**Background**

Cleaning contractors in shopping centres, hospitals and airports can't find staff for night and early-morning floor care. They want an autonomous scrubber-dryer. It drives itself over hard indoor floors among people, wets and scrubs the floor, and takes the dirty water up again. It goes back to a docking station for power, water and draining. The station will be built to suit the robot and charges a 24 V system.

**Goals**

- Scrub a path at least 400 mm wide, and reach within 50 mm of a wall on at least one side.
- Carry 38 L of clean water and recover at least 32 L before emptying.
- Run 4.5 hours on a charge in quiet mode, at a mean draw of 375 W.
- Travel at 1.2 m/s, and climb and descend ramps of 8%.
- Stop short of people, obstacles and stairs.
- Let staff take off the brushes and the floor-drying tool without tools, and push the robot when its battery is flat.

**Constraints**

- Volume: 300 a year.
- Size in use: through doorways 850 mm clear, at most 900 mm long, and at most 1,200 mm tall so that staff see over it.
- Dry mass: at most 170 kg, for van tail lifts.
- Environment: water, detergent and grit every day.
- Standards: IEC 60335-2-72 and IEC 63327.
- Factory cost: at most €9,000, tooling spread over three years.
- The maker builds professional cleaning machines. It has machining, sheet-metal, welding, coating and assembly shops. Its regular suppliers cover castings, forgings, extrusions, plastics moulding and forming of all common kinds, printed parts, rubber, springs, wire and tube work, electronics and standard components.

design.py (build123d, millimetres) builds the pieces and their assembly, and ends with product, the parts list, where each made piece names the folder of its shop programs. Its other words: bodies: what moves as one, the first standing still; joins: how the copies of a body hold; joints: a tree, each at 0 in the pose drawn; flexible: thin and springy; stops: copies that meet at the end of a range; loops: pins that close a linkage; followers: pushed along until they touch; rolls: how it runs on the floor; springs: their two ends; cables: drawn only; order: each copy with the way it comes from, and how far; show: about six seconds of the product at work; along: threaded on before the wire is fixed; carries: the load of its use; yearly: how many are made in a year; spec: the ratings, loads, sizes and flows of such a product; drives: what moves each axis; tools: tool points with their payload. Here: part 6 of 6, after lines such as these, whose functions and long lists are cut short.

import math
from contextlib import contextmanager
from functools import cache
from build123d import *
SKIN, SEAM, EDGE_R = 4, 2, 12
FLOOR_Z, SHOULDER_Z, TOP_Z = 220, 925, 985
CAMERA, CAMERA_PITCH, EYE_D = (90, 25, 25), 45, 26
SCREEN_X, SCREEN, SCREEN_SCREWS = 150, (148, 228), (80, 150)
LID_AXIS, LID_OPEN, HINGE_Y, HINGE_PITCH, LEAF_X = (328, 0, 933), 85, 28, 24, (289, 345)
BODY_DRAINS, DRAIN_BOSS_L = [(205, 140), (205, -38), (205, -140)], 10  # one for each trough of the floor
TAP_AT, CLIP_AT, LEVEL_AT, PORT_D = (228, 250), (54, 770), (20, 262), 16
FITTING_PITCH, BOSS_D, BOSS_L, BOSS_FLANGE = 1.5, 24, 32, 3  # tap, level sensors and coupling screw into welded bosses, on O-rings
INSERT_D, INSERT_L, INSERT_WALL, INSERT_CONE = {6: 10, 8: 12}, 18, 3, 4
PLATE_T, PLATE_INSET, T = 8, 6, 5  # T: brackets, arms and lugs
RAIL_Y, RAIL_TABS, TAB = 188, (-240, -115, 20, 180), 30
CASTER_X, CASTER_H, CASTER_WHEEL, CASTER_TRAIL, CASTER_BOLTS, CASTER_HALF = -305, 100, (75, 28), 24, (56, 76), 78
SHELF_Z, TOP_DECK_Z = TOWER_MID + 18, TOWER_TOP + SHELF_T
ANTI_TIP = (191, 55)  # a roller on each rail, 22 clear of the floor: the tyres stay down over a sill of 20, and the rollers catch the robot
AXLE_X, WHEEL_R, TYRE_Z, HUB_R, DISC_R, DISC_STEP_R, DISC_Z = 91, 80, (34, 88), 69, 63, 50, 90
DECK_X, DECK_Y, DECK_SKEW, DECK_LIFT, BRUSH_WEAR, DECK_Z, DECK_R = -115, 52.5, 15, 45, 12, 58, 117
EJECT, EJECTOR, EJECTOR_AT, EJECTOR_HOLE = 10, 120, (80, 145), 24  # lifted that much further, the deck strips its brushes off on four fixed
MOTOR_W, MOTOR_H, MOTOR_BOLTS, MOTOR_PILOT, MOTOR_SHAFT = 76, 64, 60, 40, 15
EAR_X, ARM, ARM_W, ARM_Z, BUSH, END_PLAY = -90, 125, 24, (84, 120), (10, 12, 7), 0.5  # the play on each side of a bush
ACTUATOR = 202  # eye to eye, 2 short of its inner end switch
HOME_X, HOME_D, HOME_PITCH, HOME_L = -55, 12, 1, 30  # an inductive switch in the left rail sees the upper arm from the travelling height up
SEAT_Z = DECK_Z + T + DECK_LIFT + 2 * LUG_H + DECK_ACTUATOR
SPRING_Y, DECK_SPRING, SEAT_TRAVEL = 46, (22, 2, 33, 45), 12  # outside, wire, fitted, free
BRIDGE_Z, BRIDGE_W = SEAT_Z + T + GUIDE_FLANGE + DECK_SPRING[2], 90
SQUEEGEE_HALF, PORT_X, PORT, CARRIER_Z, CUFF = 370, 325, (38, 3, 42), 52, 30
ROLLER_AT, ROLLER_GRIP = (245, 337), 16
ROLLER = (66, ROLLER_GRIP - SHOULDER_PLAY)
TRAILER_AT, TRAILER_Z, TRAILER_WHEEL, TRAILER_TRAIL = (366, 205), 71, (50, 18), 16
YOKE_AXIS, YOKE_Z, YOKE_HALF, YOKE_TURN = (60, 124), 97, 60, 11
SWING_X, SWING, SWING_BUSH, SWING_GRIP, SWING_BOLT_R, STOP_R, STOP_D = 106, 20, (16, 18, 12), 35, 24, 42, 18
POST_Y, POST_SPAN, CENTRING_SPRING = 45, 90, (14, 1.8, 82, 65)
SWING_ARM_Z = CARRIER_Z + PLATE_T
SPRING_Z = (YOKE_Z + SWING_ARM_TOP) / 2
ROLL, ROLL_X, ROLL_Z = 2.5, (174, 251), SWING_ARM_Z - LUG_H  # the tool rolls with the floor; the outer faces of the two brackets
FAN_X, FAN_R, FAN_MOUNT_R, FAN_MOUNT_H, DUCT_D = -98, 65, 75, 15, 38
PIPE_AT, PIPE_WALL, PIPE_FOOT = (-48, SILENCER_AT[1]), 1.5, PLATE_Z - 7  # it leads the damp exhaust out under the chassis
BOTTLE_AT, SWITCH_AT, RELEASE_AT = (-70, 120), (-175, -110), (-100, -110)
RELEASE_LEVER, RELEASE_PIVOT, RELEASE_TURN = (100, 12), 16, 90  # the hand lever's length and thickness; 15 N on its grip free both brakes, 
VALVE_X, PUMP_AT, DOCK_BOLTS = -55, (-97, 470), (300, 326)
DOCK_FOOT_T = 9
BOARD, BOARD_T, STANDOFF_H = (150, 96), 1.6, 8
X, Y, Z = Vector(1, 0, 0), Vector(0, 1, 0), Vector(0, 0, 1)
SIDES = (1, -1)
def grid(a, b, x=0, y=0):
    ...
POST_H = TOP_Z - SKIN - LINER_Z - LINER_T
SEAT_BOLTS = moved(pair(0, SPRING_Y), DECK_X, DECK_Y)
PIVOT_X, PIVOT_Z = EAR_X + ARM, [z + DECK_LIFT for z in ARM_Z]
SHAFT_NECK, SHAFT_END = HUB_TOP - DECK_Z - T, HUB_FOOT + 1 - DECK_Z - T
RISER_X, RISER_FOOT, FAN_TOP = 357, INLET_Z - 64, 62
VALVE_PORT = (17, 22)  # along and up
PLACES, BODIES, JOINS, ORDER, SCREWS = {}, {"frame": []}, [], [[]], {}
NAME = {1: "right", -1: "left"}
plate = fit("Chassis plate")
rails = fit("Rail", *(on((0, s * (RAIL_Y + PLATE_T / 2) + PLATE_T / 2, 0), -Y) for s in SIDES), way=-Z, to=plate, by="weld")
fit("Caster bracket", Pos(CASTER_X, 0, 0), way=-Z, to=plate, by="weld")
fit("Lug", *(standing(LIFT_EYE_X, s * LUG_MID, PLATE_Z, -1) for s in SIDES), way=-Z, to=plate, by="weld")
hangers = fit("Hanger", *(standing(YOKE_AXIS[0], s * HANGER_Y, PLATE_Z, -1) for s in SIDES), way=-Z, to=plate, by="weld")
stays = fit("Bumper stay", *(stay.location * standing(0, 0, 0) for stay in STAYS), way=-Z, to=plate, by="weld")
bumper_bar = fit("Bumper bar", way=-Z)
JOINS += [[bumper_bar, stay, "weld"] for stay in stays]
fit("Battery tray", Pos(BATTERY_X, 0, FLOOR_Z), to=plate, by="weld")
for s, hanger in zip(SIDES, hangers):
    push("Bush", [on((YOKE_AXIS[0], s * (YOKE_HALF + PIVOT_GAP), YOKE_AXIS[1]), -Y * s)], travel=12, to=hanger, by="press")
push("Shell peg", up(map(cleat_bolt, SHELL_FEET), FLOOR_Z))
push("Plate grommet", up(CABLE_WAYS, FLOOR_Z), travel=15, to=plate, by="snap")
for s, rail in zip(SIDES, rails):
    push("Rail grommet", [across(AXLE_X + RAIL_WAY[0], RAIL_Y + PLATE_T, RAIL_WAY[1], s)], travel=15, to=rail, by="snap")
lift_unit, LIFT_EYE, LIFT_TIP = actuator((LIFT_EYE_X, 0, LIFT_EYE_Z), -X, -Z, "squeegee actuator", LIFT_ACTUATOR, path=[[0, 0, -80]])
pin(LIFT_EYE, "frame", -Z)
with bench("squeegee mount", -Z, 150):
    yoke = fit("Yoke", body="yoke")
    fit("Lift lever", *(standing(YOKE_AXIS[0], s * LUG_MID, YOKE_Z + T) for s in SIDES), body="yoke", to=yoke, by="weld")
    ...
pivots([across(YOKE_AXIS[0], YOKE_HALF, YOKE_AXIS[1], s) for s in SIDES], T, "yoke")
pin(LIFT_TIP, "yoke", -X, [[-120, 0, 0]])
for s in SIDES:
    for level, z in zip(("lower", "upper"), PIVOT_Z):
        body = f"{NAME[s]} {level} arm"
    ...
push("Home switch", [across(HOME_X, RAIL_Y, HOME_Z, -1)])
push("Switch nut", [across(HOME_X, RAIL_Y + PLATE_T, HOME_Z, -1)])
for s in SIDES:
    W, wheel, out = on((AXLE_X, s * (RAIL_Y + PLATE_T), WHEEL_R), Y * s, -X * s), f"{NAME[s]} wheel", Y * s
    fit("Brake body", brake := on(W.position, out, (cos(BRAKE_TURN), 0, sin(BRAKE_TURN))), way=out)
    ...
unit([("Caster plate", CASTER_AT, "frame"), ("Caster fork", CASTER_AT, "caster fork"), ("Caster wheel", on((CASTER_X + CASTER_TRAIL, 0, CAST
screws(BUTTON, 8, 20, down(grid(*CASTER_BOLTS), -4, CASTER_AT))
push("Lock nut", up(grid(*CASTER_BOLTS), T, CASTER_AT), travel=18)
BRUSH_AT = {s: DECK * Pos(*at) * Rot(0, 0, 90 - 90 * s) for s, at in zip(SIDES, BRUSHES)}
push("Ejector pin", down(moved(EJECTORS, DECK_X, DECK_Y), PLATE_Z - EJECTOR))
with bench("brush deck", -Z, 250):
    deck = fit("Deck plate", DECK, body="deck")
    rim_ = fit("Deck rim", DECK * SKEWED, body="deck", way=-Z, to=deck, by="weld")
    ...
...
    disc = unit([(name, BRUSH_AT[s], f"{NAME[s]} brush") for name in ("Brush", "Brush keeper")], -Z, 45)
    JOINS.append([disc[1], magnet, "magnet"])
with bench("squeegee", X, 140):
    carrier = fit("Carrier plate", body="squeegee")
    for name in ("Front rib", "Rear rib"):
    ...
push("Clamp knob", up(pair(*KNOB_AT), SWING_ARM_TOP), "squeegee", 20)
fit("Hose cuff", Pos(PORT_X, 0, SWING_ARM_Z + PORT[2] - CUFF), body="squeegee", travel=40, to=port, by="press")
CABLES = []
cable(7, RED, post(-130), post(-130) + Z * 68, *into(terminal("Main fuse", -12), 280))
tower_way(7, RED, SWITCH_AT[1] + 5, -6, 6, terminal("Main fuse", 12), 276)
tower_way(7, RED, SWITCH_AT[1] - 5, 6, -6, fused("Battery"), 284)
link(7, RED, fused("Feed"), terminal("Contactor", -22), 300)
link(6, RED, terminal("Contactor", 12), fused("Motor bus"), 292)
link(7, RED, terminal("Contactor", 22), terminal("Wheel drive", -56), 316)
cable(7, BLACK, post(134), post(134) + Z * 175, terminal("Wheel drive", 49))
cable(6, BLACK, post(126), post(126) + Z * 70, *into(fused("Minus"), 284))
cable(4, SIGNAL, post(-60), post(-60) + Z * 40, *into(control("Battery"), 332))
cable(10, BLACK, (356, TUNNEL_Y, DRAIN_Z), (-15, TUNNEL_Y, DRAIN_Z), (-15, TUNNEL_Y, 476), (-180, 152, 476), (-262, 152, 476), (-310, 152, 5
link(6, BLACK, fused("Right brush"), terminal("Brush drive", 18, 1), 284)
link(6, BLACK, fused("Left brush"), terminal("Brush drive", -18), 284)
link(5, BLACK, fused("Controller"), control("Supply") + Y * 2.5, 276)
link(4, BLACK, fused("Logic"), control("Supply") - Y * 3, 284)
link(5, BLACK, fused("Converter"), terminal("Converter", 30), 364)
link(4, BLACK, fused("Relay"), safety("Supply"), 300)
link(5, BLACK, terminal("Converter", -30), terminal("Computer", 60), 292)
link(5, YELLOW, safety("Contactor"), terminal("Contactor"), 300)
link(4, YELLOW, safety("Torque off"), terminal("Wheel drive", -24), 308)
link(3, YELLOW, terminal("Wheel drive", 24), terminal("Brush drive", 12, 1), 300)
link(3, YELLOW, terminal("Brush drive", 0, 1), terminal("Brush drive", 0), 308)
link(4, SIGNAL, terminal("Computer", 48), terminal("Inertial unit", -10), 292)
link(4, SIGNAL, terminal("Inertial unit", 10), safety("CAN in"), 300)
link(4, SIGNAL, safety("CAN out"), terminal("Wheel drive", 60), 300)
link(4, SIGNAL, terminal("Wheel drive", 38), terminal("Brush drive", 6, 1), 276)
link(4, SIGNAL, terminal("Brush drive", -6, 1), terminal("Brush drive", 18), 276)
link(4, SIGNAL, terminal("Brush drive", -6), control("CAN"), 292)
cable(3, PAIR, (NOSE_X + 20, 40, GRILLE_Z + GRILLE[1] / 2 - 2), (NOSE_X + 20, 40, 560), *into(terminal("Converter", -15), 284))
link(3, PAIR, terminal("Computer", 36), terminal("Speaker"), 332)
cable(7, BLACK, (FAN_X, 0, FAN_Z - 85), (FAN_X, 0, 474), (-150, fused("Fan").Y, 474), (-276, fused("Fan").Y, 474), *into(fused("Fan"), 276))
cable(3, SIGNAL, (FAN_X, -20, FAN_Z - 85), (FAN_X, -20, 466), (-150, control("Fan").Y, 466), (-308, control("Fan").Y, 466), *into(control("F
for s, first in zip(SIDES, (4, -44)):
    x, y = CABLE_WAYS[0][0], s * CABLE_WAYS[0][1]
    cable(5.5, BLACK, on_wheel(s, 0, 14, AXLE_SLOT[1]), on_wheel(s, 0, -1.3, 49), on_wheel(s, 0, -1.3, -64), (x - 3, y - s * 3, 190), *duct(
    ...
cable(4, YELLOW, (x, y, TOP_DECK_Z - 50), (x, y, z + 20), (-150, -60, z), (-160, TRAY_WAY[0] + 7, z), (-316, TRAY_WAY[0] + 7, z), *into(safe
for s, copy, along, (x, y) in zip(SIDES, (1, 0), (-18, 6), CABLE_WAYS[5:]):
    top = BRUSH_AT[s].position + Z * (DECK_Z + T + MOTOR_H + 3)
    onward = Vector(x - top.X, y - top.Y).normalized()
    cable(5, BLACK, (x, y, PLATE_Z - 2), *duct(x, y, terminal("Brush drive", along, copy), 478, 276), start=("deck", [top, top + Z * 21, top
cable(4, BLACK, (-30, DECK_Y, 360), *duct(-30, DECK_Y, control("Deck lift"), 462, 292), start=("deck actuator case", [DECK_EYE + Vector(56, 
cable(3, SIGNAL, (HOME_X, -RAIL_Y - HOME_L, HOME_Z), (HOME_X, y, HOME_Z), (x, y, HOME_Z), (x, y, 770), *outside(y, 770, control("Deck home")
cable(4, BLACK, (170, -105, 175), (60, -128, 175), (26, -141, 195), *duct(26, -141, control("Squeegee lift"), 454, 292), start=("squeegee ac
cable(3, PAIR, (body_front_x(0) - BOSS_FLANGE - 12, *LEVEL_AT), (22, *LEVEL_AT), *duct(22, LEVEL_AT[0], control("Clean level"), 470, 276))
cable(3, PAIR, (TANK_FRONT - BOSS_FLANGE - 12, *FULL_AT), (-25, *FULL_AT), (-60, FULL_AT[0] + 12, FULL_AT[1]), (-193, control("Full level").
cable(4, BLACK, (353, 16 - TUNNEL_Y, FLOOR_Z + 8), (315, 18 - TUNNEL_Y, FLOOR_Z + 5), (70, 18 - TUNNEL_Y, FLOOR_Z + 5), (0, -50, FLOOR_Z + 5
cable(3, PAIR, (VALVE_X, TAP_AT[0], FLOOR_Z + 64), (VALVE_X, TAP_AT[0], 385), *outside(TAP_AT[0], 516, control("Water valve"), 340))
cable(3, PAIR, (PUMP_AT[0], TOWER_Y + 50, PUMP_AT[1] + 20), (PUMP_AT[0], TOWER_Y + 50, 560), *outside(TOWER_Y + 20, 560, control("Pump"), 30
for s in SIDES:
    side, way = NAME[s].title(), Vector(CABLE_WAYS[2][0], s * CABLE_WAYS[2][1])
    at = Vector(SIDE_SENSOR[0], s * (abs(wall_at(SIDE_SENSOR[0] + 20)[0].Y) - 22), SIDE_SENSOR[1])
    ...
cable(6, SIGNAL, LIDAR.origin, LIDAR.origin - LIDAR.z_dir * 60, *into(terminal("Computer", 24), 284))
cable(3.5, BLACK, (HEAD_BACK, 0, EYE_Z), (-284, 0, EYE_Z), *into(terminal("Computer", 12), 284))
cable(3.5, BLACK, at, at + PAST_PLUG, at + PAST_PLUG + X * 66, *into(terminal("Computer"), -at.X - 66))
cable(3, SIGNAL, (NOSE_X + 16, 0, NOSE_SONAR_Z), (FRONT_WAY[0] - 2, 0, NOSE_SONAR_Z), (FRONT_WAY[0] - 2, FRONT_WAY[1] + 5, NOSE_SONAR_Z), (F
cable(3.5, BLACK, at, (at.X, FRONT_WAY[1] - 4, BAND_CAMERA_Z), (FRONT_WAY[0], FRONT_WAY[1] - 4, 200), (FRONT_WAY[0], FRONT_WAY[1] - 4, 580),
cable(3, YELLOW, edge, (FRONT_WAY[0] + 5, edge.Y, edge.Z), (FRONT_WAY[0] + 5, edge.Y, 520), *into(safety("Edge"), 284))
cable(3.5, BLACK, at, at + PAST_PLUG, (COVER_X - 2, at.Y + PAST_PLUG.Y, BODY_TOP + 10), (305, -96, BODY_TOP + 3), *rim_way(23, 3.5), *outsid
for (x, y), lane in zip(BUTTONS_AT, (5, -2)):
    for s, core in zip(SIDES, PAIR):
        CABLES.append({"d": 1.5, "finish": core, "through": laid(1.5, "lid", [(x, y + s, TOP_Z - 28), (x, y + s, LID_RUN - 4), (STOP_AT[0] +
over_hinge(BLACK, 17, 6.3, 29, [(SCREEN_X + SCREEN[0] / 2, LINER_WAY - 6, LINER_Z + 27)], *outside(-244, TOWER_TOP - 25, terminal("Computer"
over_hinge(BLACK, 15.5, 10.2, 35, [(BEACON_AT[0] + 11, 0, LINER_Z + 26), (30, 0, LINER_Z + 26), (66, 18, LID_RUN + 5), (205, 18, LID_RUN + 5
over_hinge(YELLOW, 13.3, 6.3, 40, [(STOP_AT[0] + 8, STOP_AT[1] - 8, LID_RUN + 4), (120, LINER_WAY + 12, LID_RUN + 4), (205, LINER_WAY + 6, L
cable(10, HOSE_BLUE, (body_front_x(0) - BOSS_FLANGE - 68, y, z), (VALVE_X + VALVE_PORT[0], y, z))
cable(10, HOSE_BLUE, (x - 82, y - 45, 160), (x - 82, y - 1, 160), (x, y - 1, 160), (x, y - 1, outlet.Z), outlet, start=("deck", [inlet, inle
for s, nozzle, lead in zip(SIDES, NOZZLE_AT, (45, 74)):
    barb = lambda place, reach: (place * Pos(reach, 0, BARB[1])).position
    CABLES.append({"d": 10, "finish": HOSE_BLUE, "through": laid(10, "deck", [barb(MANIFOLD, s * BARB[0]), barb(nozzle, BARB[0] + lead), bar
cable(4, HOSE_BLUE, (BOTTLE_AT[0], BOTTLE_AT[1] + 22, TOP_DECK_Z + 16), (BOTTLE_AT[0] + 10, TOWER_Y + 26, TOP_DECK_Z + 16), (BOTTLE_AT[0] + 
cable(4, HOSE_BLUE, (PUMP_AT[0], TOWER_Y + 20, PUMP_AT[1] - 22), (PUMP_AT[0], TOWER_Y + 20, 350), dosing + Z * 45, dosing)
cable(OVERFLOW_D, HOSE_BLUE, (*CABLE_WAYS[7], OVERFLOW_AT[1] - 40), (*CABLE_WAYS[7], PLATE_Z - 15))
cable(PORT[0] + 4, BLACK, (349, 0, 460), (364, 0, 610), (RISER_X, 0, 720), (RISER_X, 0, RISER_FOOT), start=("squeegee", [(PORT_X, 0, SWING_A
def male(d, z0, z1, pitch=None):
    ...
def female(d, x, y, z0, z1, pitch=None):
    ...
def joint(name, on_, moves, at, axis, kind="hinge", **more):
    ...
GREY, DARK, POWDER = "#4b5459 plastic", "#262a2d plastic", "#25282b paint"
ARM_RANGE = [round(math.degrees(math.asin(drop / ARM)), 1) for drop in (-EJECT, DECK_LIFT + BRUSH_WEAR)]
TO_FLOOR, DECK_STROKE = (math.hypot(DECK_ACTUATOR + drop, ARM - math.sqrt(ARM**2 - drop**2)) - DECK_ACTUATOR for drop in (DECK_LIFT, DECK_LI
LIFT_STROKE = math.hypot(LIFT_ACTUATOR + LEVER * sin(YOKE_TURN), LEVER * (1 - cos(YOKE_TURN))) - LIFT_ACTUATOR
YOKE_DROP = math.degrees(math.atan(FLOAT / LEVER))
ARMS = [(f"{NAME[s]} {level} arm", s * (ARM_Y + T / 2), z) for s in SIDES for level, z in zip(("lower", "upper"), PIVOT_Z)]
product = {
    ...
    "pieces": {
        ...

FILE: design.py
        "Seat bolt": {"bought": "shoulder screw 10 x 40, M8 x 16", "finish": "stainless steel", "material": "stainless steel 304", "grams": 39, "threads": [male(8, SEAT_Z - BRIDGE_Z, SEAT_Z - BRIDGE_Z - 16)]},
        "Roller screw": {"bought": "shoulder screw 10 x 16, M8 x 8, with locking patch", "finish": "stainless steel", "material": "stainless steel 304", "grams": 21, "threads": [male(8, -ROLLER_GRIP, -ROLLER_GRIP - PLATE_T)]},
        "Swing bolt": {"bought": "shoulder screw 16 x 35, M12 x 20", "finish": "stainless steel", "material": "stainless steel 304", "grams": 100, "threads": [male(12, -SWING_GRIP, -SWING_GRIP - 20)]},
        "Spring post": {"bought": "spring anchor post 8 x 18, M5, with locking patch", "finish": "stainless steel", "material": "stainless steel 304", "grams": 8, "threads": [male(5, 0, -T)]},
        "Swing buffer": {"bought": "stop pin 18 x 34 with polyurethane sleeve, M12", "finish": "black plastic", "material": "stainless steel 304", "grams": 66, "threads": [male(12, 0, -24)]},
        "Fan mount": {"bought": "anti-vibration mount 18 x 15, M6", "finish": "black rubber", "grams": 14, "threads": [male(6, 0, -8), female(6, 0, 0, FAN_MOUNT_H, FAN_MOUNT_H - 8)]},
        "Lid buffer": {"bought": "adjustable buffer 20 mm, M6, with lock nut", "finish": "black plastic", "grams": 18, "threads": [male(6, 0, -10)]},
        "Battery pad": {"bought": "self-adhesive foam strip 40 x 5", "finish": "black foam", "material": "foam", "grams": 7},
        "Plate grommet": {"bought": "cable grommet 26 x 8", "finish": "black rubber", "material": "rubber EPDM", "grams": 3},
        "Rail grommet": {"bought": "cable grommet 16 x 8", "finish": "black rubber", "material": "rubber EPDM", "grams": 1.5},
        "Tray grommet": {"bought": "cable grommet 38 x 6", "finish": "black rubber", "material": "rubber EPDM", "grams": 3.5},
        "Spout grommet": {"bought": "pipe grommet for 38 mm, wall 3", "finish": "black rubber", "material": "rubber EPDM", "grams": 4},
        "Drain clamp": {"bought": "ear hose clamp 32 x 7", "finish": "stainless steel", "material": "stainless steel 304", "grams": 5},
        "Duct clamp": {"bought": "ear hose clamp 45 x 7", "finish": "stainless steel", "material": "stainless steel 304", "grams": 7},
        "Hose cuff": {"bought": "push-on hose cuff for a 38 mm port", "finish": "black rubber", "material": "rubber EPDM", "grams": 15},
        "Tank boss": {"bought": "spin-weld tank boss M16 x 1.5", "finish": "black plastic", "material": "HDPE", "grams": 9, "threads": [female(PORT_D, 0, 0, BOSS_FLANGE, BOSS_FLANGE - BOSS_L, FITTING_PITCH)]},
        "Drain boss": {"bought": "spin-weld tank boss M16 x 1.5, short", "finish": "black plastic", "material": "HDPE", "grams": 4, "threads": [female(PORT_D, 0, 0, BOSS_FLANGE, BOSS_FLANGE - DRAIN_BOSS_L, FITTING_PITCH)]},
        "Port seal": {"bought": "ORING 16x2", "finish": "black rubber", "material": "rubber EPDM"},
        "Cooling fan": {"bought": "twin 40 mm cooling fan 12 V 4 W, with guard and adhesive gasket", "finish": "black plastic", "grams": 90},
        "Standoff": {"bought": "spacer M3 x 8, male and female", "finish": "brass", "material": "brass C360", "grams": 2, "threads": [male(3, 0, -5), female(3, 0, 0, STANDOFF_H, STANDOFF_H - 6)]},
        "Insert M6": {"bought": "blind spin-weld boss M6, HDPE with a moulded-in brass insert", "finish": "brass", "material": "brass C360", "grams": 9, "threads": [female(6, 0, 0, 0, 2 - INSERT_L)]},
        "Insert boss M6": {"bought": "blind spin-weld boss M6, HDPE with a moulded-in brass insert", "finish": GREY, "material": "HDPE", "grams": 3},
        "Insert M8": {"bought": "blind spin-weld boss M8, HDPE with a moulded-in brass insert", "finish": "brass", "material": "brass C360", "grams": 11, "threads": [female(8, 0, 0, 0, 2 - INSERT_L)]},
        "Insert boss M8": {"bought": "blind spin-weld boss M8, HDPE with a moulded-in brass insert", "finish": GREY, "material": "HDPE", "grams": 4},
        "Thumb screw": {"bought": "thumb screw M5 x 12", "finish": "stainless steel", "material": "stainless steel 304", "grams": 9, "threads": [male(5, 0, -12)]},
        "Clamp knob": {"bought": "star knob 40, M8 x 16", "finish": "black plastic", "grams": 37, "threads": [male(8, 0, -16)]},
        "Trailer knob": {"bought": "star knob 28, M8", "finish": "black plastic", "grams": 14, "threads": [female(8, 0, 0, 0, 16)]},
        "Inboard bearing inner": {"bought": "BEARING 6004"},
        "Inboard bearing outer": {"bought": "BEARING 6004"},
        "Outboard bearing inner": {"bought": "BEARING 6002"},
        "Outboard bearing outer": {"bought": "BEARING 6002"},
        "Shaft seal": {"bought": "lip seal 25 x 35 x 5 NBR", "finish": "black rubber", "material": "rubber NBR", "grams": 5},
        "Stator": {"bought": "frameless outer-rotor servo motor 24 V 250 W, 12 N m, 120 x 31", "finish": "copper", "grams": 1750},
        "Rotor": {"bought": "frameless outer-rotor servo motor 24 V 250 W, 12 N m, 120 x 31", "finish": "steel", "grams": 500},
        "Encoder ring": {"bought": "magnetic ring encoder 4096 counts", "finish": "black plastic", "grams": 10},
        "Encoder head": {"bought": "magnetic ring encoder 4096 counts", "finish": "green", "grams": 10},
        "Brake body": {"bought": "spring-applied parking brake 24 V 20 W, 20 N m, with hand release", "finish": "blackened steel", "grams": 1450},
        "Brake disc": {"bought": "spring-applied parking brake 24 V 20 W, 20 N m, with hand release", "finish": "steel", "grams": 130},
        "Tyre": {"bought": "polyurethane tyre 160 x 54, for bonding", "finish": "#17191b rubber", "material": "TPU", "grams": 380},
        "Caster plate": {"bought": "swivel plate caster 75 mm, 150 kg", "finish": "zinc steel", "grams": 330},
        "Caster fork": {"bought": "swivel plate caster 75 mm, 150 kg", "finish": "zinc steel", "grams": 280},
        "Caster wheel": {"bought": "swivel plate caster 75 mm, 150 kg", "finish": "grey plastic", "grams": 190},
        "Trailer stem": {"bought": "swivel stem caster 50 mm, M8 x 23", "finish": "stainless steel", "grams": 45, "threads": [male(8, 23, 0)]},
        "Trailer fork": {"bought": "swivel stem caster 50 mm, M8 x 23", "finish": "stainless steel", "grams": 75},
        "Trailer wheel": {"bought": "swivel stem caster 50 mm, M8 x 23", "finish": "black plastic", "grams": 40},
        "Brush motor": {"bought": "brushless right-angle gear motor 24 V 180 W, 11:1, 270 rpm, Hall sensors", "finish": "black paint", "grams": 2900, "threads": [female(6, *p, 0, 15) for p in grid(MOTOR_BOLTS, MOTOR_BOLTS)]},
        "Brush shaft": {"bought": "brushless right-angle gear motor 24 V 180 W, 11:1, 270 rpm, Hall sensors", "finish": "steel", "grams": 150, "threads": [female(6, 0, 0, SHAFT_END, SHAFT_END + 16)]},
        "Brush": {"bought": "disc brush 228 mm, nylon bristles, with steel keeper ring", "finish": "#30343a plastic", "material": "PP", "grams": 600},
        "Brush keeper": {"bought": "disc brush 228 mm, nylon bristles, with steel keeper ring", "finish": "zinc steel", "material": "mild steel S235", "grams": 55},
        "Nozzle": {"bought": "swivel elbow nozzle M10 x 1, 2.5 mm jet", "finish": "black plastic", "grams": 10, "threads": [male(10, 0, -T - 4)]},
        "Manifold": {"bought": "swivel tee, three 8 mm barbs, on a blind stud M10 x 1", "finish": "black plastic", "grams": 10, "threads": [male(10, 0, -T)]},
        "Ejector pin": {"bought": "shoulder screw 10 x 120, M8 x 8, with locking patch", "finish": "stainless steel", "material": "stainless steel 304", "grams": 87, "threads": [male(8, -EJECTOR, -EJECTOR - PLATE_T)]},
        "Skirt band": {"bought": "band clamp 17 x 0.8 with toggle latch", "finish": "stainless steel", "material": "stainless steel 304", "grams": 150, "flexible": True},
        "Actuator case": {"bought": "linear actuator 24 V 500 N, 75 mm stroke, 15 mm/s, self-locking screw, Hall feedback, end switches, IP65", "finish": "aluminium", "grams": 850},
        "Actuator rod": {"bought": "linear actuator 24 V 500 N, 75 mm stroke, 15 mm/s, self-locking screw, Hall feedback, end switches, IP65", "finish": "stainless steel", "grams": 150},
        "Battery": {"bought": "LiFePO4 battery 25.6 V 90 Ah in a steel case, with protection board and thermistor", "finish": "#23508c paint", "grams": 21000},
        "Computer": {"bought": "AI computer 32 TOPS 12 V 40 W, with Ethernet, CAN and radios", "finish": "aluminium", "grams": 1200},
        "Converter": {"bought": "DC converter 24 V to 12 V 120 W", "finish": "aluminium", "grams": 300},
        "Inertial unit": {"bought": "inertial unit 12 V, CAN", "finish": "orange paint", "grams": 40},
        "Safety relay": {"bought": "configurable safety relay 24 V: two-channel inputs, reset, contactor feedback, torque-off and two brake outputs, CAN", "finish": "yellow plastic", "grams": 220},
        "Wheel drive": {"bought": "two-channel servo drive 24 V 2 x 30 A, CAN, with safe torque off", "finish": "black paint", "grams": 450},
        "Brush drive": {"bought": "brushless motor drive 24 V 10 A, 20 A peak, CAN, with safe torque off", "finish": "black paint", "grams": 150},
        "Contactor": {"bought": "DC contactor 24 V 100 A, with mirror contact and precharge", "finish": "black plastic", "grams": 350},
        "Main fuse": {"bought": "bolt-down fuse 80 A in its holder", "finish": "black plastic", "grams": 60},
        "Speaker": {"bought": "boxed loudspeaker 8 ohm 5 W", "finish": "black plastic", "grams": 180},
        "Lidar base": {"bought": "32-beam lidar 12 V 12 W", "finish": "aluminium", "grams": 380},
        "Lidar window": {"bought": "32-beam lidar 12 V 12 W", "finish": "#22302f plastic", "grams": 480},
        "Lidar cap": {"bought": "32-beam lidar 12 V 12 W", "finish": "aluminium", "grams": 140},
        "Depth camera": {"bought": "stereo depth camera 90 x 25 x 25, 5 V, USB-C socket in one end", "finish": "aluminium", "grams": 75, "threads": [female(3, s * CAMERA_PITCH / 2, 0, 0, 7) for s in SIDES]},
        "Colour camera": {"bought": "colour camera 26 mm, USB 5 V, in its bond-in holder", "finish": "black plastic", "grams": 25},
        "Side sensor": {"bought": "time-of-flight sensor 12 V, in its bond-in clip holder 30 mm", "finish": DARK, "grams": 45},
        "Sonar": {"bought": "ultrasonic sensor 12 V, in its bond-in clip holder 16 mm", "finish": DARK, "grams": 12},
        "Drop sensor": {"bought": "laser distance sensor 24 V, 2 m, class 1, with a taught limit and two safety outputs, 22 mm panel mount", "finish": DARK, "grams": 40, "threads": [male(22, 0, -16)]},
        "Home switch": {"bought": "inductive switch M12 x 1, 30 long, flush, 4 mm, 10 to 30 V, NPN, IP67", "finish": "stainless steel", "grams": 20, "threads": [male(HOME_D, 0, HOME_L, HOME_PITCH)]},
        "Light strip": {"bought": "LED light bar 12 V 1 W", "finish": "#7fe3d2 plastic", "grams": 6},
        "Safety edge": {"bought": "pressure-sensitive safety edge 14 x 15, two-channel", "finish": "#59646a rubber", "material": "rubber EPDM", "grams": 130},
        "Screen": {"bought": "10.1 inch touch monitor 12 V 8 W, with panel gasket", "finish": "#39444a plastic", "grams": 750, "threads": [female(4, *p, -SKIN - POST_H, 10 - SKIN - POST_H) for p in grid(*SCREEN_SCREWS)]},
        "Beacon": {"bought": "amber LED beacon 24 V 3 W, 22 mm panel mount", "finish": "#f5b81e plastic", "grams": 90, "threads": [male(22, 0, -16)]},
        "Stop button": {"bought": "emergency stop button 22 mm, two closed contacts", "finish": "#d22d46 plastic", "grams": 55, "threads": [male(22, 0, -16)]},
        "Push button": {"bought": "push button 22 mm, 24 V", "finish": "stainless steel", "grams": 30, "threads": [male(22, 0, -16)]},
        "Panel nut": {"bought": "panel nut M22 x 1", "finish": "zinc steel", "grams": 8, "threads": [female(22, 0, 0, 0, 5)]},
        "Main switch": {"bought": "battery isolator switch 100 A, 22 mm panel mount", "finish": "red plastic", "grams": 130, "threads": [male(22, 0, -16)]},
        "Brake release": {"bought": "over-centre hand lever with twin Bowden cables, 16 mm of pull, two closed contacts, 22 mm panel mount", "finish": "zinc steel", "grams": 300, "threads": [male(22, 0, -16)]},
        "Release lever": {"bought": "over-centre hand lever with twin Bowden cables, 16 mm of pull, two closed contacts, 22 mm panel mount", "finish": "yellow plastic", "grams": 60},
        "Hinge foot": {"bought": "torque hinge 36 mm, 8 N m, with its stop at 85 degrees", "finish": "stainless steel", "grams": 55},
        "Hinge leaf": {"bought": "torque hinge 36 mm, 8 N m, with its stop at 85 degrees", "finish": "stainless steel", "grams": 55},
        "Vacuum fan": {"bought": "brushless bypass vacuum fan 24 V 250 W with its driver, opto-isolated PWM speed input", "finish": "aluminium", "grams": 1900},
        "Vacuum hose": {"bought": "moulded elbow hose 36 mm", "finish": "black rubber", "material": "rubber EPDM", "grams": 130},
        "Sump hose": {"bought": "moulded elbow hose 24.5 mm", "finish": "black rubber", "material": "rubber EPDM", "grams": 170},
        "Drain hose": {"bought": "drain hose 24.5 mm", "finish": "#2a2f35 rubber", "material": "rubber EPDM", "grams": 170},
        "Hose cap": {"bought": "hose plug 26 mm", "finish": DARK, "grams": 15},
        "Hose clip": {"bought": "spring hose clip 32 mm", "finish": "black plastic", "material": "PA6", "grams": 8},
        "Inlet elbow": {"bought": "spin-weld tank elbow 38 mm", "finish": "black plastic", "material": "HDPE", "grams": 80},
        "Drain spigot": {"bought": "spin-weld tank spigot 26 mm", "finish": "black plastic", "material": "HDPE", "grams": 15},

        "Vacuum port": {"bought": "spin-weld tank port 38 mm, with a beaded stub", "finish": "black plastic", "material": "HDPE", "grams": 20},
        "Float cage": {"bought": "float shut-off cage with ball, snap-on socket 36 mm", "finish": "white plastic", "material": "HDPE", "grams": 110},
        "Drain valve": {"bought": "motorised drain valve 24 V 5 W with dock spout", "finish": DARK, "grams": 330, "threads": [female(6, x, 0, FLOOR_Z, FLOOR_Z + DOCK_FOOT_T) for x in DOCK_BOLTS]},
        "Charging block": {"bought": "docking contact block, two poles, 40 A", "finish": "copper", "grams": 240, "threads": [female(6, x, 0, FLOOR_Z, FLOOR_Z + DOCK_FOOT_T) for x in DOCK_BOLTS]},
        "Tap": {"bought": "tank tap with strainer, 8 mm barb", "finish": "blue plastic", "material": "PP", "grams": 70, "threads": [male(PORT_D, 0, -BOSS_L, FITTING_PITCH)]},
        "Level sender": {"bought": "hydrostatic level sender 0 to 1 m, two-wire, 4 to 20 mA", "finish": "black plastic", "grams": 25, "threads": [male(PORT_D, 0, -BOSS_L, FITTING_PITCH)]},
        "Level switch": {"bought": "tank float switch, reed contact", "finish": "white plastic", "grams": 20, "threads": [male(PORT_D, 0, -BOSS_L, FITTING_PITCH)]},
        "Fill coupling": {"bought": "dock water coupling with check valve", "finish": DARK, "grams": 40, "threads": [male(PORT_D, 0, -BOSS_L, FITTING_PITCH)]},
        "Drain plug": {"bought": "winged drain plug M16 x 1.5", "finish": "blue plastic", "material": "PP", "grams": 5, "threads": [male(PORT_D, 0, -DRAIN_BOSS_L, FITTING_PITCH)]},
        "Overflow elbow": {"bought": "spin-weld tank elbow 20 mm", "finish": "black plastic", "material": "HDPE", "grams": 9},
        "Filler neck": {"bought": "spin-weld filler neck 84 mm", "finish": "black plastic", "material": "HDPE", "grams": 26},
        "Filler strainer": {"bought": "filler strainer basket 75 x 60", "finish": "white plastic", "material": "PP", "grams": 22},
        "Filler bung": {"bought": "vented filler cap 76 mm", "finish": "blue rubber", "material": "rubber EPDM", "grams": 45},
        "Water valve": {"bought": "solenoid valve 24 V 6 W, direct acting, normally closed, 6 mm seat", "finish": "black plastic", "grams": 180,
                        "threads": [{**female(10, 0, 0, 0, 0), "from": [-VALVE_PORT[0], 0, VALVE_PORT[1]], "to": [10 - VALVE_PORT[0], 0, VALVE_PORT[1]]}]},
        "Injector": {"bought": "injection tee M10 x 1 with check valve, 8 mm barb", "finish": "white plastic", "material": "PP", "grams": 12, "threads": [male(10, 0, -8)]},
        "Detergent pump": {"bought": "peristaltic metering pump 24 V 5 W", "finish": "black plastic", "grams": 200},
        "Detergent bottle": {"bought": "detergent bottle 1 L with cap and dip tube", "finish": "white plastic", "grams": 90},
        **{name: {"bought": f"{kind} M{d}x{length}", "finish": "stainless steel"} for name, (kind, d, length) in SCREWS.items()},
    },
    "bodies": BODIES,
    "joins": JOINS,
    "joints": [
        *(joint(f"{NAME[s]} wheel", "frame", f"{NAME[s]} wheel", (AXLE_X, s * (RAIL_Y + PLATE_T + sum(TYRE_Z) / 2), WHEEL_R), -Y) for s in SIDES),
        joint("caster swivel", "frame", "caster fork", (CASTER_X, 0, CASTER_H - 11), Z),
        joint("caster wheel", "caster fork", "caster wheel", (CASTER_X + CASTER_TRAIL, 0, CASTER_WHEEL[0] / 2), -Y),
        *(joint(f"{NAME[s]} anti-tip roller", "frame", f"{NAME[s]} anti-tip roller", (ANTI_TIP[0], s * (RAIL_Y - ROLLER[1] / 2), ANTI_TIP[1]), -Y) for s in SIDES),
        joint("spring seat", "frame", "spring seat", (DECK_X, DECK_Y, SEAT_Z), Z, "slide", range=[0, SEAT_TRAVEL], after={"deck lift": round(TO_FLOOR, 1)}),
        joint("deck actuator eye", "spring seat", "deck actuator case", DECK_EYE, Y, range=[-3, 0]),
        joint("deck lift", "deck actuator case", "deck actuator rod", DECK_EYE - Z * ACTUATOR / 2, -Z, "slide", range=[-EJECT, round(DECK_STROKE, 1)]),  # up to where the ejector pins push the brushes 7 off their magnets, and down to worn brushes
        *(joint(name, "frame", name, (PIVOT_X, y, z), -Y, range=ARM_RANGE) for name, y, z in ARMS),
        joint("deck level", ARMS[0][0], "deck", (EAR_X, *ARMS[0][1:]), Y, range=ARM_RANGE),
        *(joint(f"{NAME[s]} brush", "deck", f"{NAME[s]} brush", BRUSH_AT[s].position + Z * (DECK_Z + T + 10), Z * s) for s in SIDES),
        joint("squeegee actuator eye", "frame", "squeegee actuator case", LIFT_EYE, -Y, range=[0, 0.7]),
        joint("squeegee lift", "squeegee actuator case", "squeegee actuator rod", LIFT_EYE - X * ACTUATOR / 2, -X, "slide", range=[0, round(LIFT_STROKE, 1)]),
        joint("yoke", "frame", "yoke", (YOKE_AXIS[0], 0, YOKE_AXIS[1]), -Y, range=[-round(YOKE_DROP, 1), YOKE_TURN]),
        joint("squeegee swing", "yoke", "swing arm", (SWING_X, 0, SPRING_Z), Z, range=[-SWING, SWING]),
        joint("squeegee roll", "swing arm", "squeegee", (sum(ROLL_X) / 2, 0, ROLL_Z), X, range=[-ROLL, ROLL], holds_by="load", after={"squeegee lift": round(LIFT_STROKE / 2, 1)}),
        *(j for s in SIDES for j in (
            joint(f"{NAME[s]} trailer swivel", "squeegee", f"{NAME[s]} trailer fork", (TRAILER_AT[0], s * TRAILER_AT[1], TRAILER_Z - 11), Z),
            joint(f"{NAME[s]} trailer wheel", f"{NAME[s]} trailer fork", f"{NAME[s]} trailer wheel", (TRAILER_AT[0] + TRAILER_TRAIL, s * TRAILER_AT[1], TRAILER_WHEEL[0] / 2), -Y),
            joint(f"{NAME[s]} roller", "squeegee", f"{NAME[s]} roller", (ROLLER_AT[0], s * ROLLER_AT[1], SWING_ARM_Z + ROLLER[1] / 2), Z))),
        joint("lid", "frame", "lid", LID_AXIS, Y, range=[0, LID_OPEN], holds_by=hinges[0]),
        joint("brake release", "frame", "release lever", (*RELEASE_AT, TOP_DECK_Z + RELEASE_PIVOT), X, range=[0, RELEASE_TURN], holds_by=release, after={"lid": LID_OPEN}),
    ],
    "loops": [
        *({"between": [name, "deck"], "at": [EAR_X, y, z], "axis": [0, 1, 0]} for name, y, z in ARMS[1:]),
        {"between": ["deck actuator rod", "deck"], "at": list(DECK_TIP), "axis": [0, 1, 0]},
        {"between": ["squeegee actuator rod", "yoke"], "at": list(LIFT_TIP), "axis": [0, 1, 0]},
    ],
    "stops": [
        *({"joint": "squeegee swing", "at": s * SWING, "between": [buffer, yoke]} for s in SIDES),
        *({"joint": "squeegee roll", "at": s * ROLL, "between": [holder, roll_brackets[0]]} for s in SIDES),
        {"joint": "spring seat", "at": 0, "between": [seat, seat_bolts[0]]},
        {"joint": "spring seat", "at": SEAT_TRAVEL, "between": [guides[0], bridge]},
        {"joint": "lid", "at": 0, "between": [liner, lid_buffers[0]]},
        *({"joint": "brake release", "at": at, "between": release} for at in (0, RELEASE_TURN)),
    ],
    "followers": [{"joint": "spring seat", "between": [seat, seat_bolts[0]], "toward": -1}],
    "springs": [
        *({"copy": name, "from": ["spring seat", [*at, BRIDGE_Z - DECK_SPRING[2]]], "to": ["frame", [*at, BRIDGE_Z]]} for at, name in zip(SEAT_BOLTS, deck_springs)),
        *({"copy": name, "from": ["yoke", [SWING_X + 4, s * POST_Y, SPRING_Z]], "to": ["swing arm", [SWING_X + POST_SPAN - 4, s * POST_Y, SPRING_Z]]} for s, name in zip(SIDES, centring)),
    ],
    "drives": [
        *({"joint": f"{NAME[s]} wheel", "by": [f"Stator-{k}", f"Rotor-{k}"], "rated": 12, "peak": 23, "speed": round(math.degrees(1400 / WHEEL_R)), "brake": True} for k, s in enumerate(SIDES, 1)),
        *({"joint": f"{NAME[s]} brush", "by": [f"Brush motor-{k}", f"Brush shaft-{k}"], "rated": 5.2, "peak": 10, "speed": 270 * 6} for k, s in enumerate(SIDES, 1)),
        # The actuators have no brake: their screws lock themselves
        {"joint": "deck lift", "by": deck_unit, "rated": 500, "peak": 600, "speed": 15, "brake": True},
        {"joint": "squeegee lift", "by": lift_unit, "rated": 500, "peak": 600, "speed": 15, "brake": True},
    ],
    "rolls": {"along": [-1, 0, 0], "wheels": [["right wheel", "Tyre-1"], ["left wheel", "Tyre-2"], ["caster wheel", "Caster wheel-1"], ["right trailer wheel", "Trailer wheel-1"], ["left trailer wheel", "Trailer wheel-2"]]},
    "tools": [{"on": "Body-1", "at": [193, 23, 470], "payload_kg": 38}],
    "carries": [{"on": ["Body-1"], "newtons": 380}, {"on": [recovery], "newtons": 360}],
    "cables": CABLES,
    "order": ORDER[0],
    "show": [
        {"move": {"deck lift": round(TO_FLOOR, 1)}, "seconds": 1.2},
        {"move": {"roll": 600, "left brush": 1440, "right brush": 1440, "squeegee swing": 12}, "seconds": 2.2},
        {"move": {"deck lift": 0, "squeegee swing": 0}, "seconds": 0.9},
        {"move": {"squeegee lift": round(LIFT_STROKE, 1)}, "seconds": 0.8},
        {"move": {"lid": 70}, "seconds": 1.2},
    ],
    "spec": {"size": [None, 2 * SQUEEGEE_HALF, 1075], "grams": 154000, "volts": 24, "watts": 375, "run_hours": 4.5,  # the mean draw in the quiet mode
             "flows": [{"of": "air", "bar": 0.1, "in": [RISER_X, 0, RISER_FOOT + 6], "out": [*PIPE_AT, PIPE_FOOT + 6], "bore": 10}]},  # the 0.1 bar is a vacuum
}
